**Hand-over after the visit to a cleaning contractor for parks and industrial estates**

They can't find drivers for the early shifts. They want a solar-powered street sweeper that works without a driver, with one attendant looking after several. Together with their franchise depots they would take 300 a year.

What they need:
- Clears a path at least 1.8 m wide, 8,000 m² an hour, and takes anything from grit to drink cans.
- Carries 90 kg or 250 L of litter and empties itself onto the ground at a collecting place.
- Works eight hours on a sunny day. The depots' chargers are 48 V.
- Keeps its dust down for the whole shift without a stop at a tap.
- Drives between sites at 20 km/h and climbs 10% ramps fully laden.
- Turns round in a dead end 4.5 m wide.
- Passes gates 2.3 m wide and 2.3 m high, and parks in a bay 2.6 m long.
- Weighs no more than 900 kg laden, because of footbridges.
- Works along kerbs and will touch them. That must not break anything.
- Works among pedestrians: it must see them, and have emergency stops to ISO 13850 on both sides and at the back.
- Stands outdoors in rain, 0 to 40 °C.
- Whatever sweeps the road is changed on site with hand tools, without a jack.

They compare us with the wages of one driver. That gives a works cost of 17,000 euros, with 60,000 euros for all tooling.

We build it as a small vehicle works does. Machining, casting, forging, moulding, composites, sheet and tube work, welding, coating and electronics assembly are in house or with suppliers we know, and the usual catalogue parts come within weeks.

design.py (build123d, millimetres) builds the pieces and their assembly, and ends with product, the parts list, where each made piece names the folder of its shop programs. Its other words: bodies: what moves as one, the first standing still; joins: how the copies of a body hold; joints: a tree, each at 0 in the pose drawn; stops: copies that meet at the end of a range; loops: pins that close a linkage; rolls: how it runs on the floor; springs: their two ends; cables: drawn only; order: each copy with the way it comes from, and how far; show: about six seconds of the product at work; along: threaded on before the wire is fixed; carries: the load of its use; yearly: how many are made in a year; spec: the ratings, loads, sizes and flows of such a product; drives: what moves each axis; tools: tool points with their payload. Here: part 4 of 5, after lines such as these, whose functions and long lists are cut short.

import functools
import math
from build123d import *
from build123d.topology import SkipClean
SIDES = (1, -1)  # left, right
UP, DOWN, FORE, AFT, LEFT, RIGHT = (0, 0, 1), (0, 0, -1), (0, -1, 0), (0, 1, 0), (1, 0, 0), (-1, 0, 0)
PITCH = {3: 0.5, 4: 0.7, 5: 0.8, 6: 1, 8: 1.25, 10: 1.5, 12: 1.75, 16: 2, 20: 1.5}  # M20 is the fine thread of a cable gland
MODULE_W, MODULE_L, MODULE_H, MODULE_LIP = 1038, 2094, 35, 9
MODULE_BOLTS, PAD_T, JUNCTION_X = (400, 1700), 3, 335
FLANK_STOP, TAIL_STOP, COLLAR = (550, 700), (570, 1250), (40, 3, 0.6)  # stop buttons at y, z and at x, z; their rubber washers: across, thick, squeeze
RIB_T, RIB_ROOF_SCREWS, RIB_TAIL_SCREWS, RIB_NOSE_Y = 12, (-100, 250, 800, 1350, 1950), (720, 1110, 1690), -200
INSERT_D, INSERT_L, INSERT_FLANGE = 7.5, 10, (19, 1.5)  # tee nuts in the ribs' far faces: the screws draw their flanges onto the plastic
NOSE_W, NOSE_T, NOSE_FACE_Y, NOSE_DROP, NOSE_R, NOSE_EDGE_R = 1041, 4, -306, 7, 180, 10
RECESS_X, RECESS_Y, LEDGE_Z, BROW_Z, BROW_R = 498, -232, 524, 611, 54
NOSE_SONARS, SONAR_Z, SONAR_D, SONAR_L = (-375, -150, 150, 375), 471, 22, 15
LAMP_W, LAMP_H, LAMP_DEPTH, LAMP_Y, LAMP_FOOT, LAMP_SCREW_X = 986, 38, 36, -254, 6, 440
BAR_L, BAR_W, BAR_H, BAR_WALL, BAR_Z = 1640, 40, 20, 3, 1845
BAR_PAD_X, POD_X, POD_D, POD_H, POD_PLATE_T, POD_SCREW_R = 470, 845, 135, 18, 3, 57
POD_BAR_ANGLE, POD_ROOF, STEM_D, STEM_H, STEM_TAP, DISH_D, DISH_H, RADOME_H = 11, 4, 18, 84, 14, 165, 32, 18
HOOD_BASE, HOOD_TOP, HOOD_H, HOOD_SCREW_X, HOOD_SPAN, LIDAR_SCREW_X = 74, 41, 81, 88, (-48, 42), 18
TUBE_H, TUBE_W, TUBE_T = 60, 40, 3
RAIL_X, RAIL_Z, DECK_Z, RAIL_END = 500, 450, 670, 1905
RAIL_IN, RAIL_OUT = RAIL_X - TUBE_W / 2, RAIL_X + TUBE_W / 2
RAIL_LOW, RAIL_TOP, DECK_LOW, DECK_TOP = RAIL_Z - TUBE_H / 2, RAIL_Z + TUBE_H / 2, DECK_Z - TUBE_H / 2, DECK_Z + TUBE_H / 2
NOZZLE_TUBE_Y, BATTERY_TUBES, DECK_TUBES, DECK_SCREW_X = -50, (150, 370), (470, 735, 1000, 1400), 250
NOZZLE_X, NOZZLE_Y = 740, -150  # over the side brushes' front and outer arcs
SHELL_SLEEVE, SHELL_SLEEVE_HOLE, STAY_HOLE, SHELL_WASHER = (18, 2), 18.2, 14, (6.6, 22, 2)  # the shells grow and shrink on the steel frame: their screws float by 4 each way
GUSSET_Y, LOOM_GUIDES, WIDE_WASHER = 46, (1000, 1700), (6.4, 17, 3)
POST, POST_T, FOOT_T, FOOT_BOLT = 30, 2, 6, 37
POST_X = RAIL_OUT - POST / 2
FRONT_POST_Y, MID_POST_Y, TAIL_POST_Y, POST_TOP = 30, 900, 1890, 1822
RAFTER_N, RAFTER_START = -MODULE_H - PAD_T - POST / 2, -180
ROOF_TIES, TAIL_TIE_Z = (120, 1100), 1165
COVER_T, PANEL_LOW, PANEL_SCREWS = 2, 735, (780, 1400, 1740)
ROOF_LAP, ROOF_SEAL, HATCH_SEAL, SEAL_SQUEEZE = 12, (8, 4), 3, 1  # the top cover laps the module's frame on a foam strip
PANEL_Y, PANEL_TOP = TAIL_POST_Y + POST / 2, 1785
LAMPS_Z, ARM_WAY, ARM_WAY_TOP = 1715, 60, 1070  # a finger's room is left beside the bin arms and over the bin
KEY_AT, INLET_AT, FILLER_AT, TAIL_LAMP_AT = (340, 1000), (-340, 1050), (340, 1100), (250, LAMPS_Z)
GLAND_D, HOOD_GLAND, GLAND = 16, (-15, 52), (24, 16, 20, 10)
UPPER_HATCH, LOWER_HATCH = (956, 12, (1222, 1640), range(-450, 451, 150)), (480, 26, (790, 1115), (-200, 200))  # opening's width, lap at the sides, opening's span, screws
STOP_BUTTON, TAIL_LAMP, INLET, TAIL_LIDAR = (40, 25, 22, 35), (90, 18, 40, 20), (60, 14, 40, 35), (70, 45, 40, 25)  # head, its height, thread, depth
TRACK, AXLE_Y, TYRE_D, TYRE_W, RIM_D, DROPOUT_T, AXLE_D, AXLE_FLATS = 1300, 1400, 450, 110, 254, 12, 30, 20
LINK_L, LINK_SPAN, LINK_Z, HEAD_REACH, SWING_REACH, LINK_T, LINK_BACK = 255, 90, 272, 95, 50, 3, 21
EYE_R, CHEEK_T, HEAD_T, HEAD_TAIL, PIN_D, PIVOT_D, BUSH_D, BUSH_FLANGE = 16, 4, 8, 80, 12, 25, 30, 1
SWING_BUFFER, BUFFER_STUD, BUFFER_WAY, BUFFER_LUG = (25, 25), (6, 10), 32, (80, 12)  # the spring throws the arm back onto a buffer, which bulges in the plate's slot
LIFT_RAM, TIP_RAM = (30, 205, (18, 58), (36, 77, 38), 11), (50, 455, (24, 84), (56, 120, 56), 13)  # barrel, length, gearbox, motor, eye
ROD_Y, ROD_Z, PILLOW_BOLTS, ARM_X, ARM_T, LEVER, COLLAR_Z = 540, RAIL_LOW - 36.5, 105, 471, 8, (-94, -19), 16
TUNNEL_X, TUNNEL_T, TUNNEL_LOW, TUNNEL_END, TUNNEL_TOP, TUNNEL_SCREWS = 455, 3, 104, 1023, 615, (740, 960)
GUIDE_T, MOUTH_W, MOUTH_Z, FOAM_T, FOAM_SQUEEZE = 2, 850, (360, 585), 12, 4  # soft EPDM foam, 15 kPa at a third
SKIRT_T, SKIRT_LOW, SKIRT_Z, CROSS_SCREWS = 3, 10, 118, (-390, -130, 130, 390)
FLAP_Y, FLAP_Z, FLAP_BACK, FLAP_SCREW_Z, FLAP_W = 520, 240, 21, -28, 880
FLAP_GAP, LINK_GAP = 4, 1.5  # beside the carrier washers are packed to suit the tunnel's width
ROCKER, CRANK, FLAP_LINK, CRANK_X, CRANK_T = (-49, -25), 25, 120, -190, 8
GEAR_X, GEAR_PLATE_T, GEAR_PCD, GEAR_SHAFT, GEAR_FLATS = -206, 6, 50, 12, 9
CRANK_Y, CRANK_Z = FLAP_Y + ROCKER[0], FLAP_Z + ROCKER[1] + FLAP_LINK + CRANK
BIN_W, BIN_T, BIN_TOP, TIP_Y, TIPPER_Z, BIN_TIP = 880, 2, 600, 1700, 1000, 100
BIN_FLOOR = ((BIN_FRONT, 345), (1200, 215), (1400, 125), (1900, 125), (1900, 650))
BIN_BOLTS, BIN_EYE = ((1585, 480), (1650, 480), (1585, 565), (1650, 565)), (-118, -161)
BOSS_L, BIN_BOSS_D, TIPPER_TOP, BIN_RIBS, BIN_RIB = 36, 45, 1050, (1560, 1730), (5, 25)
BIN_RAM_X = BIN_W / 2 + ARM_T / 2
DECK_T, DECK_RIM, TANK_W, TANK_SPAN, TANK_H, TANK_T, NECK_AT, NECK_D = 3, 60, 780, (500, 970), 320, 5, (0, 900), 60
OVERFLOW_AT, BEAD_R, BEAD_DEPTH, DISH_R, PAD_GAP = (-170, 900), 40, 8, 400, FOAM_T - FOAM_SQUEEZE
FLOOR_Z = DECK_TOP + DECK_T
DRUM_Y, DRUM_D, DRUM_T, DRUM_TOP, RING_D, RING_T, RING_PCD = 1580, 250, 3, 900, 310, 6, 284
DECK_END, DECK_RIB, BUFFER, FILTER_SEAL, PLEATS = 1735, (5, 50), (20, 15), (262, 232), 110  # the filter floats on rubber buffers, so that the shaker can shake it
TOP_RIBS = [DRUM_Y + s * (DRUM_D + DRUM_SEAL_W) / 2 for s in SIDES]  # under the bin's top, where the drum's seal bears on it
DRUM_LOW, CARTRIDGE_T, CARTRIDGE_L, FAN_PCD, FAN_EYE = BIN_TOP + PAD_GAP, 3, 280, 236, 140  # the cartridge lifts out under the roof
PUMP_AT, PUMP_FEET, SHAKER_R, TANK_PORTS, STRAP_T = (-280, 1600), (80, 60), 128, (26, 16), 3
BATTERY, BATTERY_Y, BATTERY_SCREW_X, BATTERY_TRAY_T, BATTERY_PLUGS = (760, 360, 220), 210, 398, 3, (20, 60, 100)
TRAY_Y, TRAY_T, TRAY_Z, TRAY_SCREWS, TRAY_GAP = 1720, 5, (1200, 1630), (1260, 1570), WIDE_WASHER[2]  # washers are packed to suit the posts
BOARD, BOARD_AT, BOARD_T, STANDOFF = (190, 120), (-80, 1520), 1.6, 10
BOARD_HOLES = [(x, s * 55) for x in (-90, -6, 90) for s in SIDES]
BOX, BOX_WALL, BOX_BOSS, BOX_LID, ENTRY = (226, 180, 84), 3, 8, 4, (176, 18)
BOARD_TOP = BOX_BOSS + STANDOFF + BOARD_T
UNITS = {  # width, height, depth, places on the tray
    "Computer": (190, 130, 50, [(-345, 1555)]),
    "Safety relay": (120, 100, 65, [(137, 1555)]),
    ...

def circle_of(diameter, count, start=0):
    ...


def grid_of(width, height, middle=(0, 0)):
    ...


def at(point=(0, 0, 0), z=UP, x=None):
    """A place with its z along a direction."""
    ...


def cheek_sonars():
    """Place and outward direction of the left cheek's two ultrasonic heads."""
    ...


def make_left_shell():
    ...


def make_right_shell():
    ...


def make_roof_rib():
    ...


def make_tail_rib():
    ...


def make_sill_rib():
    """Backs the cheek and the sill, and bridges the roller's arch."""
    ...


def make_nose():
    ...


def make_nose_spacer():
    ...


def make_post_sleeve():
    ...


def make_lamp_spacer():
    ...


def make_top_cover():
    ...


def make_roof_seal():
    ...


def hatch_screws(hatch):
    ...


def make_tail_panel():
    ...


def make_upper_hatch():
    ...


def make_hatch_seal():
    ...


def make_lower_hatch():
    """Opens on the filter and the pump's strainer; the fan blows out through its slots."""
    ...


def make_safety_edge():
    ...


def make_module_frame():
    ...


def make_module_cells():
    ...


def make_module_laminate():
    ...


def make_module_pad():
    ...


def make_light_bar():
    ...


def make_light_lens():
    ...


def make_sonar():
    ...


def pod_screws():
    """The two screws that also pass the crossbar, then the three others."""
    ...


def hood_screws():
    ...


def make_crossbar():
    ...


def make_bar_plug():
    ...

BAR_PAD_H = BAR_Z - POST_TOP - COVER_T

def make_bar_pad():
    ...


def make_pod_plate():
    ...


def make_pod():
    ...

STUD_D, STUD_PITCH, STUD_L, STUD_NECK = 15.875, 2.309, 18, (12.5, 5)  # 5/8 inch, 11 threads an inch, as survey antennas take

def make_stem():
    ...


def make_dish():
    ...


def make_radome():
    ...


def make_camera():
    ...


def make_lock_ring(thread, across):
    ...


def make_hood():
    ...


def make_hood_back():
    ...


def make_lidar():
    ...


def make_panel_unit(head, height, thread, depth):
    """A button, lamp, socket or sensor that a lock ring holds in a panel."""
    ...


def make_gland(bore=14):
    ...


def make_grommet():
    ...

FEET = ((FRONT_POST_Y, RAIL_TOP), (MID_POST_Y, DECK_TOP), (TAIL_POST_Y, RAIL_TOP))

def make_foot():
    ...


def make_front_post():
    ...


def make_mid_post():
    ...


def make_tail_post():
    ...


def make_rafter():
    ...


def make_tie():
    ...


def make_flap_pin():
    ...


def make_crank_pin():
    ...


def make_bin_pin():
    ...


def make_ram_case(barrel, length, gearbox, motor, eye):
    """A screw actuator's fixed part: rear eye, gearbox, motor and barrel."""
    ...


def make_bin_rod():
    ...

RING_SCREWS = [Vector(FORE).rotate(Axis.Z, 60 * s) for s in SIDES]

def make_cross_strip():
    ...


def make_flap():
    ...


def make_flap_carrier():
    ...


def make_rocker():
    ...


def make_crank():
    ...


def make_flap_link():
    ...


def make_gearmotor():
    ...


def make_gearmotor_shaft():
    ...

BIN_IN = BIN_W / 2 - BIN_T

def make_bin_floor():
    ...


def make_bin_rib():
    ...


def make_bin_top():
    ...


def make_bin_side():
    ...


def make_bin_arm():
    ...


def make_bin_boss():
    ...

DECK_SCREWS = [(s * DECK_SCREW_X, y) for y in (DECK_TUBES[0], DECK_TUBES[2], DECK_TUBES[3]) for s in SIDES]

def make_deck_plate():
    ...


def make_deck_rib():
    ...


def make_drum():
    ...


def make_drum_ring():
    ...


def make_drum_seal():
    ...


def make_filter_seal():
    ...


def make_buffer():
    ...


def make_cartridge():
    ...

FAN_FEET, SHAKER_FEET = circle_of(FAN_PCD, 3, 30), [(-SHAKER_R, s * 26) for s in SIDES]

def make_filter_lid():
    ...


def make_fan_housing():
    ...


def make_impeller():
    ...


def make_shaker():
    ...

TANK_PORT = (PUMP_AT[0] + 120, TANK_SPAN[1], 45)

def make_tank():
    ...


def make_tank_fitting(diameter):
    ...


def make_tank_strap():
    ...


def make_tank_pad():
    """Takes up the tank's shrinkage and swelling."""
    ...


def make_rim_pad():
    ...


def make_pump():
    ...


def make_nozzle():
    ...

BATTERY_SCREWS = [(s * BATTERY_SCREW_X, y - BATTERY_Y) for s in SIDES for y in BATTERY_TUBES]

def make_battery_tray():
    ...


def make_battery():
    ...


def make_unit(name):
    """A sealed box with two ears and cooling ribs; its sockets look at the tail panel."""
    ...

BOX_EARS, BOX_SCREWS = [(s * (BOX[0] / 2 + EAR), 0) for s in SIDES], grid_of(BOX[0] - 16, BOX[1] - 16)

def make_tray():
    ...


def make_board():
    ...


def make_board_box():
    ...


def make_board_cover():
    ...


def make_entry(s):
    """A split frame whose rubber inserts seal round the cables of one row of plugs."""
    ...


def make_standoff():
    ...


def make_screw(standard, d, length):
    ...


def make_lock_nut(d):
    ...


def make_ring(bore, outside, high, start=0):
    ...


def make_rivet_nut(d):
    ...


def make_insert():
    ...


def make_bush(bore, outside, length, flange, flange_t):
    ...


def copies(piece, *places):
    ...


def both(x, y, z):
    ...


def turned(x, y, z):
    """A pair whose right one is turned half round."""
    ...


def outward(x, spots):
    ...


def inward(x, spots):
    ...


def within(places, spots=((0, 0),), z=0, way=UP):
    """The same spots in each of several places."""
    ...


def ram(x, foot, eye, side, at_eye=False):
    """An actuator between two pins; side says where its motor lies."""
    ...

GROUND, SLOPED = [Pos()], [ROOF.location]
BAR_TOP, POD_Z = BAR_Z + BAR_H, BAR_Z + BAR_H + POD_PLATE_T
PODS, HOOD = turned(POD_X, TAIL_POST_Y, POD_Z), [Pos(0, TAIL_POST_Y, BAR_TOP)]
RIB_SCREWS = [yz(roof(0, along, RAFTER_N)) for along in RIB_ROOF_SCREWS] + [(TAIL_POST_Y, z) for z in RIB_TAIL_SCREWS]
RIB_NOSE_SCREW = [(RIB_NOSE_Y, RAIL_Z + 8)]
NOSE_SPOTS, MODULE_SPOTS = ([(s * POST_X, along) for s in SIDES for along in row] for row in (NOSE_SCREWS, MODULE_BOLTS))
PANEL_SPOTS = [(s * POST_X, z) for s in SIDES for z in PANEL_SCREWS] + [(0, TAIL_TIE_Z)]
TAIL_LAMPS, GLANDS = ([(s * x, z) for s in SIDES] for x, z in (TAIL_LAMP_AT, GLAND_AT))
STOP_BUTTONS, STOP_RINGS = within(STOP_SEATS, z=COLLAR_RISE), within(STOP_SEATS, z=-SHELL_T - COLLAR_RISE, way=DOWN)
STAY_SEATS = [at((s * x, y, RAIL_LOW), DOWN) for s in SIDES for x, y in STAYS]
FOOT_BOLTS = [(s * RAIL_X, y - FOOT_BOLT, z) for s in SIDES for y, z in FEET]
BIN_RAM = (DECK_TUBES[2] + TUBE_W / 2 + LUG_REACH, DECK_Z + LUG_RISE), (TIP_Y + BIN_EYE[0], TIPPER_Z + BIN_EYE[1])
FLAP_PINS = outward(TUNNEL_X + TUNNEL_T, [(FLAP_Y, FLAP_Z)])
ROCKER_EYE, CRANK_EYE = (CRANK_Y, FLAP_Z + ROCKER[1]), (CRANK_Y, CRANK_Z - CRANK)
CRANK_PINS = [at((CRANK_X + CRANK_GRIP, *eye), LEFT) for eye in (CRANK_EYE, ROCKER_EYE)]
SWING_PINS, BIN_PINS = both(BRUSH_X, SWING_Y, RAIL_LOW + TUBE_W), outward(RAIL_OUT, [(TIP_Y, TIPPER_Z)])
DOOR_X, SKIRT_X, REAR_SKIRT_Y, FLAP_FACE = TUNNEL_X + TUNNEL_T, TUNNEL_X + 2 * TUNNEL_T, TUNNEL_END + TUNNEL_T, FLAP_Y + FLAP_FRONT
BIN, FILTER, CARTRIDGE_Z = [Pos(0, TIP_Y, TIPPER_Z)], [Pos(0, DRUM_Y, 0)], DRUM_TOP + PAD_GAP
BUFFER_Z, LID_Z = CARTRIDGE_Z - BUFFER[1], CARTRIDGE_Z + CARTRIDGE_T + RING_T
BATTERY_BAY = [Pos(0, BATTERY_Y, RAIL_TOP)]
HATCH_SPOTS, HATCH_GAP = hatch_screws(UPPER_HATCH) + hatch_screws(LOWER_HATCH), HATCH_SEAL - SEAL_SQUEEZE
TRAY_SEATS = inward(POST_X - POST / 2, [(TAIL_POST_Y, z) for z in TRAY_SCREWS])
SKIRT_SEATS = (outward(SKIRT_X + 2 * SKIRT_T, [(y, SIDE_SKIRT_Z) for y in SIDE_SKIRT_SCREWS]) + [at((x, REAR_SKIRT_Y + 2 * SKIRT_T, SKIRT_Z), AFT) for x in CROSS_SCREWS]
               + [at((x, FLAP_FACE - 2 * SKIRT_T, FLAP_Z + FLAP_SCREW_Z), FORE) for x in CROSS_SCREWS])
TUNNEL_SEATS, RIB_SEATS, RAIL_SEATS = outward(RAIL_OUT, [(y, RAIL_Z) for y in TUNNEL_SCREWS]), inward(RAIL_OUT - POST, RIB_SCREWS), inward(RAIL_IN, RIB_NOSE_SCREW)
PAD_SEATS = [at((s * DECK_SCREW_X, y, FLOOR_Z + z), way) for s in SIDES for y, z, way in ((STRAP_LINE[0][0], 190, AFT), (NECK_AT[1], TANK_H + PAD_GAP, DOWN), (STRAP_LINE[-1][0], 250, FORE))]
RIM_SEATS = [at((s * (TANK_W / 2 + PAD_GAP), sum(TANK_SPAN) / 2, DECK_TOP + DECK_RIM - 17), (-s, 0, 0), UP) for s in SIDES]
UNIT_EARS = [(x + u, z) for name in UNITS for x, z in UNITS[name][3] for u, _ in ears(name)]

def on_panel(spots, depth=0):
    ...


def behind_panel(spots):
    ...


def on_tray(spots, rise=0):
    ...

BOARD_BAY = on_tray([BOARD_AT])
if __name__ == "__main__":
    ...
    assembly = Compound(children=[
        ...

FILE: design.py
        *copies(make_cross_strip(), [at((0, REAR_SKIRT_Y + 1.5 * SKIRT_T, SKIRT_Z), FORE), at((0, FLAP_FACE - 1.5 * SKIRT_T, FLAP_Z + FLAP_SCREW_Z), FORE)]),  # Cross strip
        *copies(make_screw("ISO7380", 6, 18), SKIRT_SEATS),  # Skirt screw
        *copies(make_lock_nut(6), within(SKIRT_SEATS, z=-2 * SKIRT_T - TUNNEL_T, way=DOWN)),  # Skirt nut
        at((0, FLAP_FACE - SKIRT_T / 2, FLAP_Z + FLAP_SCREW_Z), FORE) * make_flap(),  # Flap-1
        Pos(0, FLAP_Y, FLAP_Z) * make_flap_carrier(),  # Flap carrier-1
        Pos(CRANK_X, FLAP_Y, FLAP_Z) * make_rocker(),  # Rocker-1
        Pos(CRANK_X + CRANK_T + LINK_GAP, *ROCKER_EYE) * make_flap_link(),  # Flap link-1
        *copies(make_bush(PIN_D, PIN_D + 2, LINK_T, 20, BUSH_FLANGE), outward(TUNNEL_X - FLAP_GAP, [(FLAP_Y, FLAP_Z)]), within(CRANK_PINS, z=-LINK_T, way=DOWN)),  # Flap bush
        *copies(make_ring(13, 24, 2.5), inward(TUNNEL_X, [(FLAP_Y, FLAP_Z)])),  # Flap washer
        *copies(make_flap_pin(), FLAP_PINS),  # Flap pin
        *copies(make_crank_pin(), CRANK_PINS),  # Crank pin
        Pos(CRANK_X, CRANK_Y, CRANK_Z) * make_crank(),  # Crank-1
        Pos(CRANK_X + CRANK_T / 2, CRANK_Y, CRANK_Z + GEAR_FLATS / 2 + 10) * make_screw("ISO4026", 4, 10),  # Set screw-1
        Pos(GEAR_X, CRANK_Y, CRANK_Z) * make_gearmotor(),  # Gearmotor-1
        Pos(GEAR_X, CRANK_Y, CRANK_Z) * make_gearmotor_shaft(),  # Gearmotor shaft-1
        *copies(make_screw("ISO7380", 5, 16), within([at((GEAR_X + GEAR_PLATE_T, CRANK_Y, CRANK_Z), LEFT)], circle_of(GEAR_PCD, 3, 90))),  # Gear screw

        *copies(make_bin_floor(), BIN),  # Bin floor
        *copies(make_bin_rib(), [Pos(0, y, BIN_FLOOR[2][1]) for y in BIN_RIBS], [Pos(0, y, BIN_TOP - BIN_T) for y in TOP_RIBS]),  # Bin rib
        *copies(make_bin_top(), BIN),  # Bin top
        *copies(make_bin_side(), both(BIN_IN + BIN_T / 2, TIP_Y, TIPPER_Z)),  # Bin side
        *copies(make_bin_arm(), both(BIN_RAM_X, TIP_Y, TIPPER_Z)),  # Bin arm
        *copies(make_bin_boss(), outward(BIN_W / 2, [(TIP_Y, TIPPER_Z)])),  # Bin boss
        *copies(make_bush(PIVOT_D, BUSH_D, 16, 38, 2), outward(BIN_W / 2 + BOSS_L, [(TIP_Y, TIPPER_Z)]), inward(BIN_W / 2, [(TIP_Y, TIPPER_Z)])),  # Bin bush
        *copies(make_screw("ISO4017", 8, 20), inward(BIN_IN, BIN_BOLTS)),  # Bin bolt
        *copies(make_lock_nut(8), outward(BIN_W / 2 + ARM_T, BIN_BOLTS)),  # Bin nut
        *copies(make_bin_pin(), BIN_PINS),  # Bin pin
        *copies(make_ram_case(*TIP_RAM), [ram(s * BIN_RAM_X, *BIN_RAM, 1) for s in SIDES]),  # Bin ram
        *copies(make_bin_rod(), [ram(s * BIN_RAM_X, *BIN_RAM, 1, True) for s in SIDES]),  # Bin rod

        Pos(0, 0, DECK_TOP) * make_deck_plate(),  # Deck plate-1
        Pos(0, DECK_END - 3 * DECK_RIB[0], FLOOR_Z) * make_deck_rib(),  # Deck rib-1
        Pos(0, DRUM_Y, DRUM_LOW) * make_drum(),  # Drum-1
        *copies(make_drum_ring(), [Pos(0, DRUM_Y, z) for z in (DRUM_LOW, BUFFER_Z - RING_T)]),  # Drum ring
        Pos(0, DRUM_Y, DRUM_LOW - FOAM_T) * make_drum_seal(),  # Drum seal-1
        *copies(make_buffer(), within(FILTER, circle_of(RING_PCD, 4, 45), BUFFER_Z)),  # Buffer
        Pos(0, DRUM_Y, CARTRIDGE_Z) * make_cartridge(),  # Cartridge-1
        Pos(0, DRUM_Y, CARTRIDGE_Z - FOAM_T) * make_filter_seal(),  # Filter seal-1
        Pos(0, DRUM_Y, LID_Z - RING_T) * make_filter_lid(),  # Filter lid-1
        *copies(make_screw("ISO4762", 5, 16), within(FILTER, circle_of(RING_PCD, 4, 45), LID_Z)),  # Lid screw
        Pos(0, DRUM_Y, LID_Z) * make_fan_housing(),  # Fan housing-1
        Pos(0, DRUM_Y, LID_Z) * make_impeller(),  # Impeller-1
        Pos(-SHAKER_R, DRUM_Y, LID_Z) * make_shaker(),  # Shaker-1
        *copies(make_screw("ISO4762", 4, 8), within(FILTER, FAN_FEET + SHAKER_FEET, LID_Z + 3)),  # Fan screw
        *copies(make_screw("ISO4762", 4, 16), within(GROUND, grid_of(*PUMP_FEET, PUMP_AT), FLOOR_Z + 6)),  # Pump screw
        *copies(make_lock_nut(4), within(GROUND, grid_of(*PUMP_FEET, PUMP_AT), DECK_TOP, DOWN)),  # Pump nut
        Pos(*PUMP_AT, FLOOR_Z) * make_pump(),  # Pump-1
        Pos(0, 0, FLOOR_Z) * make_tank(),  # Tank-1
        Pos(*NECK_AT, FLOOR_Z + TANK_H + 35) * make_tank_fitting(TANK_PORTS[0]),  # Tank inlet-1
        Pos(*OVERFLOW_AT, FLOOR_Z + TANK_H) * make_tank_fitting(TANK_PORTS[0]),  # Tank overflow-1
        at((*TANK_PORT[:2], FLOOR_Z + TANK_PORT[2]), AFT) * make_tank_fitting(TANK_PORTS[1]),  # Tank outlet-1
        *copies(make_tank_strap(), both(DECK_SCREW_X, 0, FLOOR_Z)),  # Tank strap
        *copies(make_tank_pad(), PAD_SEATS),  # Tank pad
        *copies(make_rim_pad(), RIM_SEATS),  # Rim pad
        *copies(make_screw("ISO7380", 6, 16), within(GROUND, DECK_SCREWS[:4], FLOOR_Z + STRAP_T), within(GROUND, DECK_SCREWS[4:], FLOOR_Z)),  # Deck screw
        *copies(make_nozzle(), both(NOZZLE_X, NOZZLE_Y, RAIL_LOW)),  # Nozzle
        *copies(make_lock_ring(12, 17), both(NOZZLE_X, NOZZLE_Y, RAIL_LOW + POST)),  # Nozzle nut
        *copies(make_battery_tray(), BATTERY_BAY),  # Battery tray
        *copies(make_battery(), within(BATTERY_BAY, z=BATTERY_TRAY_T)),  # Battery
        *copies(make_screw("ISO4762", 8, 20), within(BATTERY_BAY, BATTERY_SCREWS, BATTERY_TRAY_T + 5)),  # Battery screw

        *copies(make_foot(), [Pos(s * RAIL_X, y, z) for s in SIDES for y, z in FEET]),  # Foot
        *copies(make_front_post(), both(POST_X, FRONT_POST_Y, RAIL_TOP + FOOT_T)),  # Front post
        *copies(make_mid_post(), both(POST_X, MID_POST_Y, DECK_TOP + FOOT_T)),  # Mid post
        *copies(make_tail_post(), both(POST_X, TAIL_POST_Y, RAIL_TOP + FOOT_T)),  # Tail post
        *copies(make_rafter(), within(SLOPED, [(s * POST_X, 0) for s in SIDES], RAFTER_N)),  # Rafter
        *copies(make_tie(), within(SLOPED, [(0, along) for along in ROOF_TIES], RAFTER_N, DOWN), [at((0, TAIL_POST_Y, TAIL_TIE_Z), AFT), Pos(0, TAIL_POST_Y, POST_TOP - POST / 2)]),  # Tie
        *copies(make_post_sleeve(), inward(RAIL_OUT, RIB_SCREWS)),  # Post sleeve
        *copies(make_screw("ISO4017", 10, 25), [Pos(x, y, z + FOOT_T) for x, y, z in FOOT_BOLTS]),  # Foot bolt
        *copies(make_rivet_nut(10), [Pos(spot) for spot in FOOT_BOLTS]),  # Foot nut
        *copies(make_rivet_nut(6), within(SLOPED, NOSE_SPOTS, RAFTER_N + POST / 2)),  # Nose nut
        *copies(make_rivet_nut(6), on_panel(PANEL_SPOTS, COVER_T)),  # Panel nut
        *copies(make_rivet_nut(6), both(BAR_PAD_X, TAIL_POST_Y, POST_TOP)),  # Bar nut
        *copies(make_rivet_nut(6), TRAY_SEATS),  # Tray nut

        Pos() * make_tray(),  # Tray-1
        *copies(make_ring(*WIDE_WASHER), TRAY_SEATS),  # Tray washer
        *copies(make_screw("ISO4762", 6, 20), within(TRAY_SEATS, z=TRAY_GAP + TRAY_T)),  # Tray screw
        *copies(make_unit("Computer"), on_tray(UNITS["Computer"][3])),  # Computer
        *copies(make_unit("Safety relay"), on_tray(UNITS["Safety relay"][3])),  # Safety relay
        *copies(make_unit("Solar charger"), on_tray(UNITS["Solar charger"][3])),  # Solar charger
        *copies(make_unit("Brush driver"), on_tray(UNITS["Brush driver"][3])),  # Brush driver
        *copies(make_unit("Roller driver"), on_tray(UNITS["Roller driver"][3])),  # Roller driver
        *copies(make_unit("Converter"), on_tray(UNITS["Converter"][3])),  # Converter
        *copies(make_unit("Contactor"), on_tray(UNITS["Contactor"][3])),  # Contactor
        *copies(make_unit("Wheel driver"), on_tray(UNITS["Wheel driver"][3])),  # Wheel driver
        *copies(make_unit("Fuse box"), on_tray(UNITS["Fuse box"][3])),  # Fuse box
        *copies(make_unit("Fuse block"), on_tray(UNITS["Fuse block"][3])),  # Fuse block
        *copies(make_screw("ISO4762", 4, 8), on_tray(UNIT_EARS, 3), within(BOARD_BAY, BOX_EARS, 3)),  # Unit screw
        *copies(make_board_box(), BOARD_BAY),  # Board box
        *copies(make_entry(1), BOARD_BAY),  # Upper entry
        *copies(make_entry(-1), BOARD_BAY),  # Lower entry
        *copies(make_standoff(), within(BOARD_BAY, BOARD_HOLES, BOX_BOSS)),  # Standoff
        *copies(make_board(), within(BOARD_BAY, z=BOX_BOSS + STANDOFF)),  # Board
        *copies(make_screw("ISO4762", 3, 6), within(BOARD_BAY, BOARD_HOLES, BOARD_TOP)),  # Board screw
        *copies(make_board_cover(), within(BOARD_BAY, z=BOX[2])),  # Board cover
        *copies(make_screw("ISO4762", 4, 12), within(BOARD_BAY, BOX_SCREWS, BOX[2] + BOX_LID)),  # Box screw

        Pos() * make_left_shell(),  # Left shell-1
        Pos() * make_right_shell(),  # Right shell-1
        *copies(make_roof_rib(), [Pos(x, 0, 0) for x in (RAIL_OUT, -RAIL_OUT - RIB_T)]),  # Roof rib
        *copies(make_tail_rib(), [Pos(x, 0, 0) for x in (RAIL_OUT, -RAIL_OUT - RIB_T)]),  # Tail rib
        *copies(make_sill_rib(), [at((0, 0, RAIL_LOW - RIB_T / 2), (0, 0, s), (s, 0, 0)) for s in SIDES]),  # Sill rib
        *copies(make_ring(*SHELL_WASHER), within(STAY_SEATS, z=RIB_T)),  # Stay washer
        *copies(make_screw("ISO4762", 6, 30), within(STAY_SEATS, z=RIB_T + SHELL_WASHER[2])),  # Stay screw
        *copies(make_ring(STOP_BUTTON[2] + 0.3, *COLLAR[:2]), within(STOP_BUTTONS, way=DOWN), within(STOP_RINGS, way=DOWN)),  # Stop washer
        *copies(make_insert(), outward(RAIL_OUT + RIB_T, RIB_NOSE_SCREW + RIB_SCREWS)),  # Insert
        *copies(make_ring(*SHELL_WASHER), RIB_SEATS),  # Rib washer
        *copies(make_ring(*SHELL_WASHER), RAIL_SEATS),  # Rail washer
        *copies(make_screw("ISO4762", 6, 45), within(RIB_SEATS, z=SHELL_WASHER[2])),  # Rib screw
        *copies(make_screw("ISO4762", 6, 55), within(RAIL_SEATS, z=SHELL_WASHER[2])),  # Rail screw
        *copies(make_nose(), SLOPED),  # Nose
        *copies(make_nose_spacer(), within(SLOPED, NOSE_SPOTS, RAFTER_N + POST / 2)),  # Nose spacer
        *copies(make_ring(6.4, 12, 1.6), within(SLOPED, NOSE_SPOTS, -NOSE_DROP)),  # Nose washer
        *copies(make_screw("ISO4762", 6, 45), within(SLOPED, NOSE_SPOTS, 1.6 - NOSE_DROP)),  # Nose screw
        *copies(make_sonar(), [at((s * p.X, p.Y, p.Z), (s * out.X, out.Y, out.Z)) for s in SIDES for p, out in cheek_sonars()], [at((x, NOSE_FACE_Y, SONAR_Z), FORE) for x in NOSE_SONARS]),  # Sonar
        Pos(0, LAMP_Y, LEDGE_Z) * make_light_bar(),  # Light bar-1
        Pos(0, LAMP_Y, LEDGE_Z) * make_light_lens(),  # Light lens-1
        *copies(make_lamp_spacer(), both(LAMP_SCREW_X, LAMP_Y, RAIL_TOP)),  # Lamp spacer
        *copies(make_screw("ISO4762", 6, 60), within(both(LAMP_SCREW_X, LAMP_Y, RAIL_TOP - TUBE_T), way=DOWN)),  # Lamp screw
        *copies(make_module_frame(), SLOPED),  # Module frame
        *copies(make_module_laminate(), SLOPED),  # Module laminate
        *copies(make_module_cells(), SLOPED),  # Module cells
        *copies(make_module_pad(), within(SLOPED, MODULE_SPOTS, -MODULE_H - PAD_T)),  # Module pad
        *copies(make_rivet_nut(6), within(SLOPED, MODULE_SPOTS, -MODULE_H, DOWN)),  # Module nut

        *copies(make_screw("ISO4762", 6, 16), within(SLOPED, MODULE_SPOTS, RAFTER_N + POST / 2 - POST_T, DOWN)),  # Module bolt

        Pos(0, PANEL_Y, 0) * make_tail_panel(),  # Tail panel-1
        *copies(make_screw("ISO7380", 6, 16), on_panel(PANEL_SPOTS)),  # Panel screw
        *copies(make_panel_unit(*STOP_BUTTON), STOP_BUTTONS),  # Stop button
        Pos(0, PANEL_Y + COVER_T / 2, PANEL_LOW) * make_safety_edge(),  # Safety edge-1
        *copies(make_panel_unit(*STOP_BUTTON), on_panel([KEY_AT])),  # Key switch
        *copies(make_lock_ring(22, 30), STOP_RINGS, behind_panel([KEY_AT])),  # Button ring
        *copies(make_rivet_nut(6), on_panel(HATCH_SPOTS)),  # Hatch nut
        Pos(0, PANEL_Y + COVER_T + HATCH_GAP, 0) * make_upper_hatch(),  # Upper hatch-1
        Pos(0, PANEL_Y + COVER_T - SEAL_SQUEEZE, 0) * make_hatch_seal(),  # Hatch seal-1
        Pos(0, PANEL_Y + COVER_T, 0) * make_lower_hatch(),  # Lower hatch-1
        *copies(make_screw("ISO7380", 6, 16), on_panel(hatch_screws(UPPER_HATCH), -COVER_T - HATCH_GAP), on_panel(hatch_screws(LOWER_HATCH), -COVER_T)),  # Hatch screw
        *copies(make_panel_unit(*TAIL_LAMP), on_panel(TAIL_LAMPS)),  # Tail lamp
        *copies(make_panel_unit(*INLET), on_panel([INLET_AT])),  # Charging inlet
        *copies(make_panel_unit(*INLET), on_panel([FILLER_AT])),  # Filler
        *copies(make_panel_unit(*TAIL_LIDAR), on_panel([(0, LAMPS_Z)])),  # Tail lidar
        *copies(make_lock_ring(40, 50), behind_panel([*TAIL_LAMPS, INLET_AT, FILLER_AT, (0, LAMPS_Z)])),  # Panel ring
        *copies(make_gland(), on_panel(GLANDS)),  # Gland
        *copies(make_lock_ring(20, 26), behind_panel(GLANDS)),  # Gland ring
        at((HOOD_GLAND[0], TAIL_POST_Y + HOOD_SPAN[1], BAR_TOP + HOOD_GLAND[1]), AFT) * make_grommet(),  # Grommet-1
        Pos(0, TAIL_POST_Y, POST_TOP + COVER_T) * make_top_cover(),  # Top cover-1
        *copies(make_roof_seal(), within(SLOPED, [(0, MODULE_L - MODULE_LIP / 2)], -SEAL_SQUEEZE)),  # Roof seal

        *copies(make_bar_pad(), turned(BAR_PAD_X, TAIL_POST_Y, BAR_Z - BAR_PAD_H)),  # Bar pad
        Pos(0, TAIL_POST_Y, BAR_Z + BAR_H / 2) * make_crossbar(),  # Crossbar-1
        *copies(make_screw("ISO4762", 6, 40), both(BAR_PAD_X, TAIL_POST_Y, BAR_Z + BAR_WALL)),  # Bar screw
        *copies(make_bar_plug(), turned(POD_X, TAIL_POST_Y, BAR_Z + BAR_WALL)),  # Bar plug
        *copies(make_pod_plate(), within(PODS, z=-POD_PLATE_T)),  # Pod plate
        *copies(make_pod(), PODS),  # Pod
        *copies(make_screw("ISO7380", 4, 30), within(PODS, pod_screws()[:2], BAR_Z - POD_Z, DOWN)),  # Long pod screw
        *copies(make_screw("ISO7380", 4, 10), within(PODS, pod_screws()[2:], -POD_PLATE_T, DOWN)),  # Pod screw
        *copies(make_camera(), PODS),  # Camera
        *copies(make_lock_ring(16, 22), within(PODS, z=-POD_PLATE_T, way=DOWN)),  # Camera ring
        *copies(make_stem(), within(PODS, z=POD_H)),  # Stem
        *copies(make_screw("ISO7380", 6, 16), within(PODS, z=POD_H - POD_ROOF, way=DOWN)),  # Stem screw
        *copies(make_dish(), within(PODS, z=POD_H + STEM_H)),  # Antenna
        *copies(make_radome(), within(PODS, z=POD_H + STEM_H)),  # Radome
        *copies(make_hood(), HOOD),  # Hood
        Pos(0, TAIL_POST_Y + HOOD_SPAN[1] - COVER_T, BAR_TOP) * make_hood_back(),  # Hood back-1
        *copies(make_rivet_nut(4), within(HOOD, hood_screws())),  # Hood nut
        *copies(make_screw("ISO7380", 4, 10), within(HOOD, hood_screws(), COVER_T)),  # Hood screw
        *copies(make_lidar(), within(HOOD, z=HOOD_H - COVER_T)),  # Lidar
        *copies(make_screw("ISO7380", 4, 10), within(HOOD, [(s * LIDAR_SCREW_X, 0) for s in SIDES], HOOD_H)),  # Lidar screw
    ])


# ---- The product

STEEL, STRONG_STEEL, STAINLESS, ALLOY, SHEET_ALLOY = "mild steel S235", "structural steel S355", "stainless steel 304", "aluminium 6061-T6", "aluminium 5052-H32"
HANDS = ((0, 1, "left"), (1, -1, "right"))  # which of a pair, its side and its name


def names(piece, count=1, lot=0):
    """The copies of a piece: so many of them, after as many lots of that size."""
    return [f"{piece}-{lot * count + k + 1}" for k in range(count)]


def one(*pieces, lot=0):
    return [f"{piece}-{lot + 1}" for piece in pieces]


def pairs(*pieces):
    return [name for piece in pieces for name in names(piece, 2)]


def some(piece, *numbers):
    return [f"{piece}-{n}" for n in numbers]


def made(material, finish, *pieces):
    return {piece: {"folder": piece.lower().replace(" ", "_"), "material": material, "finish": finish} for piece in pieces}


def standard(name, *pieces, **more):
    return {piece: {"bought": name, **more} for piece in pieces}


def unit(name, material, finish, grams, *threads):
    return {"bought": name, "material": material, "finish": finish, "grams": grams, **({"threads": list(threads)} if threads else {})}


def thread(d, start, depth, way=UP, male=False, pitch=None):
    return {"male": male, "d": d, "pitch": pitch or PITCH[d], "from": list(start), "to": list(Vector(start) + Vector(way) * depth)}


def panel_unit(name, finish, grams, size):
    return unit(name, "PA6", finish, grams, thread(size[2], (0, 0, 0), size[3] - 1, DOWN, True, 1.5))


def ring_nut(name, d, high, pitch, material, grams):
    return unit(name, material, "black plastic" if material == "PA6" else "zinc steel", grams, thread(d, (0, 0, 0), high, pitch=pitch))


def ball_bearing(size, where, grams, play=""):
    return {f"{where} {ring} ring": unit(f"sealed ball bearing {size}-2RS{play}", "bearing steel 100Cr6", "steel", round(share * grams)) for ring, share in (("outer", 0.6), ("inner", 0.4))}


def rivet_nuts(d, *pieces):
    return {piece: unit(f"blind rivet nut M{d}, knurled, small head", STEEL, "zinc steel", round(d * d / 9, 1), thread(d, (0, 0, 0), d + 8, DOWN)) for piece in pieces}


ORIGIN = (0, 0, 0)
HUB_MOTOR = "geared hub motor 48 V 2 kW, wound for 1.6 N m an ampere at the wheel, planetary 5:1, 10 inch rim, with encoder and spring-applied brake"
LIFT_ACTUATOR = "linear actuator 24 V 3 A, 1500 N, stroke 40, 241 closed, self-locking lead screw, end switches, potentiometer, slotted eye"
TIP_ACTUATOR = "linear actuator 24 V 8 A, 6000 N, stroke 315, 544 closed, self-locking lead screw, adjustable end switches and Hall feedback"  # each is set with the bin shut on its seal
WORM_MOTOR = "worm gear motor 24 V 30 W, 30 rpm, 10 N m, with home switch"
FAN = "radial fan with brushless motor 24 V 170 W and its own driver"
MODULE = "solar module 450 W 41 V, 144 half cells, 2094 x 1038 x 35"
LIGHT_BAR, ANTENNA = "LED light bar 24 V 90 W, IP67", "multi-band GNSS survey antenna, 5/8-11 mount"
SIDE_BRUSH, ROLLER_BRUSH = "side brush 400 / 680, polypropylene fill", "roller brush 900 x 400, polypropylene fill"
CASTER_WHEEL, PILLOW, TAPER_BEARING = "wheel 160 x 50, high-rebound polyurethane on iron, for towing speeds", "pillow block bearing UCP205", "taper roller bearing 32008 X"
BRUSH_KIT, ROLLER_KIT = (f"frameless outer-rotor motor 48 V {rating}, class H, Hall sensors and thermistor" for rating in ("180 W, 13 N m", "1200 W, 30 N m"))

# Screws in motors, pivots, hubs, the caster and under the module go in with medium-strength thread locker; it is not listed
PIECES = {
    **made("ASA", "white paint", "Left shell", "Right shell", "Nose"),
    **made("ABS", "white plastic", "Roof rib", "Tail rib", "Sill rib"),
    **made(STEEL, "black paint", "Rail", "Front tube", "Nozzle tube", "Nozzle arm", "Sill arm", "Battery tube", "Deck tube", "Deck rail", "Stub post", "Tipper post", "Outrigger", "Lug",
           "Gusset", "Loom guide", "Stop pin", "Spring lug", "Gear bracket", "Caster plate", "Foot", "Front post", "Mid post", "Tail post", "Rafter", "Tie", "Rail sleeve", "Rib sleeve", "Post sleeve",
           "Caster barrel", "Fork leg", "Head plate", "Head cheek", "Swing cheek", "Swing sleeve", "Swing plate", "Buffer lug", "Lift link", "Cross rod", "Torque tube", "Motor arm", "Arm stub", "Roller arm", "Roller lever",
           "Flap carrier", "Rocker", "Bin arm", "Bin boss", "Battery tray", "Brush can", "Roller can"),
    **made(STRONG_STEEL, "black paint", "Dropout", "Caster flange", "King pin", "Fork crown"),
    **made(STEEL, "zinc steel", "Crank", "Flap link"),
    **made("steel C45", "zinc steel", "Brush shaft", "Roller shaft", "Idler stub", "Link pin", "Crank pin", "Swing pin", "Bin pin"),
    **made(STAINLESS, "stainless steel", "Tunnel side", "Tunnel door", "Throw guide", "Tunnel wall", "Side strip", "Cross strip", "Bin floor", "Bin rib", "Bin top", "Bin side", "Tank strap",
           "Flap pin", "Cone spacer", "Inner spacer", "Outer spacer", "Spring"),
    **made(ALLOY, "aluminium", "Bar plug", "Nose spacer", "Lamp spacer", "Tunnel spacer", "Brush hub", "Roller hub", "Idler hub", "Drum", "Deck rib", "Pod", "Stem"),
    **made(ALLOY, "#66626a paint", "Crossbar", "Bar pad"),
    **made(ALLOY, "black paint", "Motor cover", "Motor cap"),
    **made(SHEET_ALLOY, "aluminium", "Deck plate", "Drum ring", "Filter lid", "Tray", "Pod plate"),
    **made(SHEET_ALLOY, "white paint", "Tail panel", "Upper hatch", "Lower hatch", "Top cover"),
    **made(SHEET_ALLOY, "black paint", "Hood", "Hood back"),
    **made("rubber EPDM", "black rubber", "Module pad", "Side skirt", "Rear skirt", "Flap"),
    **made("foam", "black rubber", "Mouth seal", "Drum seal", "Filter seal", "Roof seal", "Hatch seal", "Tank pad", "Rim pad"),
    **made("felt", "dark grey plastic", "Damper ring"),
    **made("HDPE", "white plastic", "Tank"),
    **made("FR4", "green plastic", "Board"),

    "Hub stator": unit(HUB_MOTOR, STEEL, "dark grey paint", 12500, thread(AXLE_D, (0, 0, -8), 26, DOWN, True, 1.5)),
    "Hub rotor": unit(HUB_MOTOR, ALLOY, "dark grey paint", 7500),
    "Tyre": unit("tubeless tyre 4.00-10, six plies, load index 71", "rubber", "black rubber", 3800),
    "Hub nut": ring_nut("thin lock nut M30 x 1.5", AXLE_D, AXLE_D / 2, 1.5, STEEL, 110),
    "Caster centre": unit(CASTER_WHEEL, "cast iron", "dark grey paint", 1700),
    "Caster tread": unit(CASTER_WHEEL, "TPU", "#d8401a plastic", 480),
    "Swivel cup": unit(TAPER_BEARING, "bearing steel 100Cr6", "steel", 90),
    "Swivel cone": unit(TAPER_BEARING, "bearing steel 100Cr6", "steel", 180),
    "Axle bolt": unit("hexagon bolt ISO 4014 M12 x 110", STEEL, "zinc steel", 115, thread(12, (0, 0, -110), 30, UP, True)),
    "Brush stator": unit(BRUSH_KIT, "electrical steel M400-50A", "copper", 2700),
    "Brush magnets": unit(BRUSH_KIT, STEEL, "nickel", 950),
    "Roller stator": unit(ROLLER_KIT, "electrical steel M400-50A", "copper", 5600),
    "Roller magnets": unit(ROLLER_KIT, STEEL, "nickel", 2100),
    "Brush disc": unit(SIDE_BRUSH, "PP", "black plastic", 1700),
    "Bristles": unit(SIDE_BRUSH, "PP", "#e2b814 plastic", 1400),
    "Roller core": unit(ROLLER_BRUSH, "PP", "black plastic", 3800),
    "Roller tufts": unit(ROLLER_BRUSH, "PP", "#e2b814 plastic", 5200),
    "Lift ram": unit(LIFT_ACTUATOR, ALLOY, "aluminium", 900),
    "Lift rod": unit(LIFT_ACTUATOR, STAINLESS, "stainless steel", 250),
    "Bin ram": unit(TIP_ACTUATOR, ALLOY, "aluminium", 3600),
    "Bin rod": unit(TIP_ACTUATOR, STAINLESS, "stainless steel", 1300),
    "Gearmotor": unit(WORM_MOTOR, "zinc", "dark grey paint", 1200, *[thread(5, (0, y, z), 12, RIGHT) for y, z in circle_of(GEAR_PCD, 3, 90)]),
    "Gearmotor shaft": unit(WORM_MOTOR, "steel C45", "steel", 35),
    "Pillow block": unit(PILLOW, "cast iron", "dark grey paint", 680),
    "Pillow ring": unit(PILLOW, "bearing steel 100Cr6", "steel", 110, *[thread(6, way * 17 + Vector(0, 0, COLLAR_Z), 4.5, -way) for way in RING_SCREWS]),
    **dict.fromkeys(("Link bush", "Flap bush"), unit("flanged polymer bush 12 x 14 x 4", "acetal (POM)", "dark grey plastic", 1)),
    **dict.fromkeys(("Swing bush", "Bin bush"), unit("flanged sintered bronze bush 25 x 30 x 18", "phosphor bronze", "bronze", 38)),
    "Swing buffer": unit("polyurethane buffer 25 x 25, 90 Shore A, M6 stud", "rubber PU", "black rubber", 22, thread(BUFFER_STUD[0], ORIGIN, BUFFER_STUD[1], DOWN, True)),
    "King washer": unit("washer ISO 7094 M16", STEEL, "zinc steel", 87),
    "End washer": unit("washer ISO 7094 M10", STEEL, "zinc steel", 19),
    **dict.fromkeys(("Shaft washer", "Brush washer"), unit("washer ISO 7093 M8", STEEL, "zinc steel", 6)),
    **dict.fromkeys(("Tunnel washer", "Tray washer"), unit("heavy washer DIN 7349 M6", STEEL, "zinc steel", 4.6)),
    **dict.fromkeys(("Rib washer", "Rail washer", "Stay washer"), unit("washer ISO 7094 M6", STEEL, "zinc steel", 5.4)),
    "Cartridge": unit("pleated dust cartridge 220 x 280, 2 m2, with a flange", "PET", "white plastic", 1500),
    "Fan housing": unit(FAN, "PA6-GF30", "black plastic", 2000),
    "Impeller": unit(FAN, "PA6-GF30", "dark grey plastic", 350),
    "Shaker": unit("vibration motor 24 V 15 W, 120 N at 50 Hz", ALLOY, "aluminium", 220),
    "Buffer": unit("rubber buffer 20 x 15, 40 Shore, M5 stud and M5 nut", "rubber", "black rubber", 12, thread(5, ORIGIN, 10, DOWN, True), thread(5, (0, 0, BUFFER[1]), 8, DOWN)),
    "Pump": unit("diaphragm pump 24 V 45 W, 5 bar, with strainer, pressure switch and solenoid valve", "PP", "black plastic", 900),
    **dict.fromkeys(("Tank inlet", "Tank overflow"), unit("spin-weld hose nipple 26", "HDPE", "white plastic", 9)),
    "Tank outlet": unit("spin-weld hose nipple 16", "HDPE", "white plastic", 5),
    "Nozzle": unit("mist nozzle 0.08 L/min at 5 bar, on an M12 bulkhead stem", "brass C360", "brass", 70, thread(12, (0, 0, POST - 3), 15, UP, True, 1)),
    "Nozzle nut": ring_nut("thin nut M12 x 1", 12, 5, 1, "brass C360", 6),
    "Battery": unit("LiFePO4 battery 48 V 200 Ah with protection, thermistors, key input and 200 A fuse", STEEL, "dark grey paint", 95000),
    "Computer": unit("domain computer 24 V 30 W, six cores, 3 TOPS, with GNSS receiver and 4G modem", ALLOY, "black paint", 1400),
    "Safety relay": unit("two-channel safety relay 24 V with inputs for stop buttons and a switching edge, and contactor monitoring", "PC", "yellow plastic", 450),
    "Solar charger": unit("MPPT boost charger 48 V 10 A", ALLOY, "blue paint", 900),
    "Brush driver": unit("brushless driver 48 V 10 A, CAN, safe torque off", ALLOY, "aluminium", 400),
    "Roller driver": unit("brushless driver 48 V 40 A, CAN, safe torque off", ALLOY, "aluminium", 800),
    "Converter": unit("DC converter 48 V to 24 V 40 A", ALLOY, "aluminium", 900),
    "Contactor": unit("DC contactor to 60 V, 300 A, with precharge and mirror contact, 24 V coil", "PA6-GF30", "black plastic", 450),
    "Wheel driver": unit("brushless driver 48 V 100 A, 160 A peak in the phases, CAN, safe torque off, field weakening", ALLOY, "aluminium", 1300),
    "Fuse box": unit("fuse box 58 V, 3 live and 5 switched ways, with minus bar", "PA6-GF30", "black plastic", 1300),
    "Fuse block": unit("fuse block 32 V, 3 ways, with minus bar", "PA6-GF30", "black plastic", 250),
    "Board box": unit("enclosure 226 x 180 x 84, IP66, with ears", "aluminium A380", "dark grey paint", 950, *[thread(3, (x, y, BOX_BOSS), 7, DOWN) for x, y in BOARD_HOLES],
                      *[thread(4, (x, y, BOX[2]), 12, DOWN) for x, y in BOX_SCREWS]),
    "Board cover": unit("enclosure lid 226 x 180 with its gasket", "aluminium A380", "dark grey paint", 430),
    **dict.fromkeys(("Upper entry", "Lower entry"), unit("split cable entry frame 176 x 18, IP66, with inserts", "PA6", "black plastic", 60)),
    "Standoff": unit("standoff M3 x 10, male and female", "brass C360", "brass", 2, thread(3, ORIGIN, 6, DOWN, True), thread(3, (0, 0, STANDOFF), 7, DOWN)),
    "Sonar": unit("ultrasonic sensor 24 V, LIN bus, for a hole of 22", "PBT-GF30", "white paint", 18),
    "Light bar": unit(LIGHT_BAR, ALLOY, "black paint", 1900, *[thread(6, (s * LAMP_SCREW_X, 0, 0), 20) for s in SIDES]),
    "Light lens": unit(LIGHT_BAR, "PC", "chrome", 140),
    "Module frame": unit(MODULE, "aluminium 6063-T6", "aluminium", 3200),
    "Module laminate": unit(MODULE, "glass", "white paint", 19800),
    "Module cells": unit(MODULE, "glass", "#1b1838 plastic", 1000),
    "Stop button": panel_unit("emergency stop button 22, two breaking contacts", "red plastic", 60, STOP_BUTTON),
    "Stop washer": unit("yellow sealing washer 22 x 40 x 3", "rubber EPDM", "yellow plastic", 3),
    "Safety edge": unit("switching edge 16 x 30 x 820 with a gripping foot", "rubber EPDM", "black rubber", 260),
    "Key switch": panel_unit("key switch 22, IP65", "black plastic", 60, STOP_BUTTON),
    "Gland": panel_unit("cable gland M20 with a three-hole insert", "black plastic", 8, GLAND),
    "Brush gland": panel_unit("cable gland M20, IP68, for a cable of 8", "black plastic", 8, GLAND),
    "Roller gland": panel_unit("cable gland M20, IP68, for a cable of 13", "black plastic", 8, GLAND),
    "Gland ring": ring_nut("lock ring M20 x 1.5", 20, 5, 1.5, "PA6", 2),
    "Tail lamp": panel_unit("LED tail lamp 24 V 3 W", "red plastic", 90, TAIL_LAMP),
    "Charging inlet": panel_unit("charging inlet 58 V 40 A with cap", "black plastic", 110, INLET),
    "Filler": panel_unit("garden hose coupling with cap", "blue plastic", 70, INLET),
    "Tail lidar": panel_unit("short-range lidar 24 V 6 W", "black plastic", 260, TAIL_LIDAR),
    "Button ring": ring_nut("lock ring M22 x 1.5", 22, 5, 1.5, "PA6", 3),
    "Panel ring": ring_nut("lock ring M40 x 1.5", 40, 5, 1.5, "PA6", 6),
    "Camera ring": ring_nut("lock ring M16 x 1.5", 16, 5, 1.5, "PA6", 2),
    "Grommet": unit("grommet 16 / 12", "rubber EPDM", "black rubber", 1),
    "Camera": unit("fisheye camera, IP67, powered over its coaxial lead", ALLOY, "black plastic", 35, thread(16, ORIGIN, 20, DOWN, True, 1.5)),
    "Antenna": unit(ANTENNA, ALLOY, "black paint", 330, thread(STUD_D, ORIGIN, STUD_L + 3, pitch=STUD_PITCH)),
    "Radome": unit(ANTENNA, "ASA", "white plastic", 90),
    "Lidar": unit("solid-state lidar 24 V 8 W", ALLOY, "black plastic", 300, *[thread(4, (s * LIDAR_SCREW_X, 0, 0), 10, DOWN) for s in SIDES]),

    **rivet_nuts(6, "Deck nut", "Nose nut", "Panel nut", "Bar nut", "Tray nut", "Hatch nut", "Module nut", "Stay nut", "Door nut"),
    **rivet_nuts(4, "Hood nut"), **rivet_nuts(8, "Battery nut"), **rivet_nuts(10, "Pillow nut", "Foot nut"),
    **ball_bearing(6204, "Wheel", 106), **ball_bearing(6205, "Near", 128, " C3"), **ball_bearing(6204, "Far", 106, " C3"),
    **standard("ISO4762 M3x6", "Board screw"),
    **standard("ISO4762 M4x8", "Unit screw", "Fan screw"),
    **standard("ISO4762 M4x12", "Box screw"),
    **standard("ISO4762 M4x16", "Pump screw"),
    **standard("ISO4762 M4x20", "Cover screw", "Cap screw"),
    **standard("ISO4762 M5x16", "Lid screw"),
    **standard("ISO4762 M6x16", "Module bolt"),
    **standard("ISO4762 M6x20", "Flange screw", "Tray screw"),
    **standard("ISO4762 M6x30", "Stay screw", finish="stainless steel"),
    **standard("ISO4762 M6x40", "Bar screw"),
    **standard("ISO4762 M6x45", "Nose screw", "Rib screw", finish="stainless steel"),
    **standard("ISO7089 M6", "Nose washer", finish="stainless steel"),
    **standard("ISO4762 M6x55", "Rail screw"),
    **standard("ISO4762 M6x75", "Tunnel screw", finish="stainless steel"),
    **standard("ISO4762 M6x60", "Lamp screw"),
    **standard("ISO4762 M8x16", "Shaft screw"),
    **standard("ISO4762 M8x20", "Battery screw"),
    **standard("ISO7380 M4x10", "Pod screw", "Lidar screw", "Hood screw"),
    **standard("ISO7380 M4x30", "Long pod screw"),
    **standard("ISO7380 M5x16", "Gear screw"),
    **standard("ISO7380 M6x18", "Skirt screw", finish="stainless steel"),
    **standard("ISO7380 M6x16", "Deck screw", "Panel screw", "Hatch screw", "Stem screw"),
    **standard("ISO7380 M6x16", "Door screw", finish="stainless steel"),
    **standard("ISO4017 M8x16", "Arm bolt"),
    **standard("ISO4017 M8x20", "Bin bolt"),
    **standard("ISO4017 M8x40", "Brush screw"),
    **standard("ISO4017 M8x45", "Hub screw"),
    **standard("ISO4017 M10x20", "End screw"),
    **standard("ISO4017 M10x30", "Pillow bolt"),
    **standard("ISO4017 M10x25", "Foot bolt"),
    **standard("ISO4017 M12x30", "Caster bolt"),
    **standard("ISO4017 M16x30", "King screw"),
    **standard("ISO2338 10x30", "Drive pin"),
    **standard("ISO4026 M4x10", "Set screw"),
    **standard("ISO4026 M6x6", "Ring screw"),
    **standard("ISO7089 M12", "Caster washer"),
    **standard("ISO7089 M12", "Flap washer", finish="stainless steel"),
    **standard("ISO10511 M4", "Pump nut"),
    **standard("ISO7040 M6", "Skirt nut", "Tunnel nut", finish="stainless steel"),
    **standard("ISO7040 M8", "Bin nut"),
    **standard("ISO7040 M12", "Axle nut"),
    **standard("DIN6799 9", "Clip"),
    "Insert": unit("tee nut M6 x 10 for plastics, knurled barrel, flange 19", STEEL, "zinc steel", 4, thread(6, (0, 0, INSERT_FLANGE[1]), INSERT_FLANGE[1] + INSERT_L, DOWN)),
}
PIECES["Stem"]["threads"] = [thread(STUD_D, (0, 0, STEM_H + STUD_NECK[1]), STUD_L - STUD_NECK[1], UP, True, STUD_PITCH)]


def shaft_parts(k):
    """What stands still in a brush motor: 0 and 1 are the side brushes, 2 is the roller."""
    own = one("Brush shaft", "Brush stator", "Brush gland", lot=k) if k < 2 else one("Roller shaft", "Roller stator", "Roller gland")
    return own + one("Near inner ring", "Far inner ring", "Shaft washer", "Shaft screw", lot=k) + names("Flange screw", 4, k)


def rotor_parts(k):
    own = one("Brush can", "Brush magnets", lot=k) if k < 2 else one("Roller can", "Roller magnets")
    return own + one("Motor cover", "Motor cap", "Near outer ring", "Far outer ring", lot=k) + names("Cover screw", 6, k) + names("Cap screw", 6, k)


def pinned(*numbers):
    return some("Link pin", *numbers) + some("Clip", *numbers)


BODIES = {
    "frame": ["Rail-1"],
    "caster": one("King pin", "King washer", "King screw", "Cone spacer", "Damper ring", "Fork crown", "Inner spacer", "Axle bolt", "Axle nut") + pairs("Fork leg", "Swivel cone", "Wheel inner ring", "Outer spacer"),
    "front wheel": one("Caster centre", "Caster tread") + pairs("Wheel outer ring"),
    "roller arms": one("Cross rod", "Torque tube", "Motor arm", "Arm stub", "Roller arm", "Idler stub") + pairs("Arm bolt", "Roller lever", "Pillow ring") + names("Ring screw", 4) + shaft_parts(2) + names("Flange screw", 4, 3)
    + ["Near inner ring-4"] + one("End washer", "End screw", lot=4) + pinned(10),
    "roller": one("Roller core", "Roller tufts", "Roller hub", "Idler hub") + rotor_parts(2) + ["Near outer ring-4"] + names("Hub screw", 4) + names("Drive pin", 4),
    "roller ram": ["Lift ram-3"], "roller rod": ["Lift rod-3"],
    "crank": one("Crank", "Set screw", "Gearmotor shaft", "Crank pin") + ["Clip-17"],
    "flap link": ["Flap link-1"] + names("Flap bush", 2, 1),
    "flap": one("Flap carrier", "Rocker", "Flap") + ["Cross strip-2", "Crank pin-2", "Clip-18"] + names("Skirt screw", 4, 3) + names("Skirt nut", 4, 3) + pairs("Flap bush"),
    "bin": one("Bin floor", "Bin top") + pairs("Bin side", "Bin arm", "Bin boss") + names("Bin rib", 4) + names("Bin bush", 4) + names("Bin bolt", 8) + names("Bin nut", 8) + pinned(12, 14),
    "impeller": ["Impeller-1"],
}
for k, _, hand in HANDS:
    BODIES.update({
        f"{hand} wheel": one("Hub rotor", "Tyre", lot=k),
        f"{hand} swing": one("Swing sleeve", "Swing plate", "Buffer lug", "Swing buffer", lot=k) + names("Swing cheek", 2, k) + names("Swing bush", 2, k) + pinned(4 * k + 1, 4 * k + 2),
        f"{hand} lower link": one("Lift link", lot=2 * k) + names("Link bush", 4, 2 * k),
        f"{hand} upper link": one("Lift link", lot=2 * k + 1) + names("Link bush", 4, 2 * k + 1),
        f"{hand} head": one("Head plate", lot=k) + names("Head cheek", 2, k) + shaft_parts(k) + pinned(4 * k + 3, 4 * k + 4),
        f"{hand} brush": one("Brush hub", "Brush disc", "Bristles", lot=k) + rotor_parts(k) + names("Brush screw", 4, k) + names("Brush washer", 4, k),
        f"{hand} lift ram": one("Lift ram", lot=k), f"{hand} lift rod": one("Lift rod", lot=k),
        f"{hand} bin ram": one("Bin ram", lot=k), f"{hand} bin rod": one("Bin rod", lot=k),
    })


def join(kind, these, those):
    """Each of these to each of those."""
    return [[a, b, kind] for a in these for b in those]


def each(kind, these, those):
    """These, in equal lots, to those in turn."""
    return [[a, those[k * len(those) // len(these)], kind] for k, a in enumerate(these)]


CROSS_TUBES = one("Front tube", "Nozzle tube") + pairs("Battery tube")
JOINS = [  # MIG fillets on steel; TIG on stainless sheet and aluminium
    *join("weld", CROSS_TUBES, pairs("Rail")), *join("weld", names("Deck tube", 4), pairs("Deck rail")),
    *each("weld", names("Stub post", 6), pairs("Rail")), *each("weld", names("Stub post", 6), pairs("Deck rail")),
    *[j for piece in ("Tipper post", "Outrigger", "Nozzle arm", "Sill arm", "Dropout", "Spring lug") for j in each("weld", pairs(piece), pairs("Rail"))],
    *each("weld", pairs("Tipper post"), pairs("Deck rail")), *each("weld", pairs("Dropout"), pairs("Deck rail")),
    *each("weld", some("Gusset", 1, 3, 2, 4), pairs("Dropout")), *each("weld", some("Gusset", 1, 3, 2, 4), pairs("Rail")), *each("weld", names("Stop pin", 3), pairs("Outrigger") + ["Rail-1"]),
    *each("weld", names("Loom guide", 4), some("Stub post", 2, 5) + pairs("Tipper post")),
    *join("weld", pairs("Lug"), ["Deck tube-1"]), *join("weld", some("Lug", 3, 4, 5, 6), ["Deck tube-3"]),
    ["Gear bracket-1", "Battery tube-2", "weld"], *join("weld", ["Caster plate-1"], ["Nozzle tube-1", "Battery tube-1"]),
    *each("crimp", names("Deck nut", 6), some("Deck tube", 1, 3, 4)), *each("crimp", names("Pillow nut", 4), pairs("Rail")),  # rivet nuts are upset behind the wall; they are drawn unset
    *each("crimp", names("Battery nut", 4), some("Battery tube", 1, 2, 1, 2)), *each("crimp", names("Stay nut", 4), one("Nozzle arm", "Sill arm") + one("Nozzle arm", "Sill arm", lot=1)),
    *each("crimp", names("Foot nut", 6), one("Rail", "Deck rail", "Rail") + one("Rail", "Deck rail", "Rail", lot=1)),
    *each("weld", names("Rail sleeve", 4), pairs("Rail")), *each("weld", pairs("Rib sleeve"), pairs("Rail")),
    *each("weld", names("Post sleeve", 16), [tube for k in (0, 1) for tube in one(*["Rafter"] * len(RIB_ROOF_SCREWS), *["Tail post"] * len(RIB_TAIL_SCREWS), lot=k)]),  # sleeves are dressed flush
    *each("press", pairs("Tyre"), pairs("Hub rotor")),  # the beads are levered over the rim and seated by air
    ["Caster barrel-1", "Caster flange-1", "weld"], *join("weld", ["King pin-1"] + pairs("Fork leg"), ["Fork crown-1"]), ["Damper ring-1", "Fork crown-1", "glue"],
    *join("press", pairs("Swivel cup"), ["Caster barrel-1"]), *join("press", pairs("Swivel cone"), ["King pin-1"]), *join("press", pairs("Wheel outer ring"), ["Caster centre-1"]),
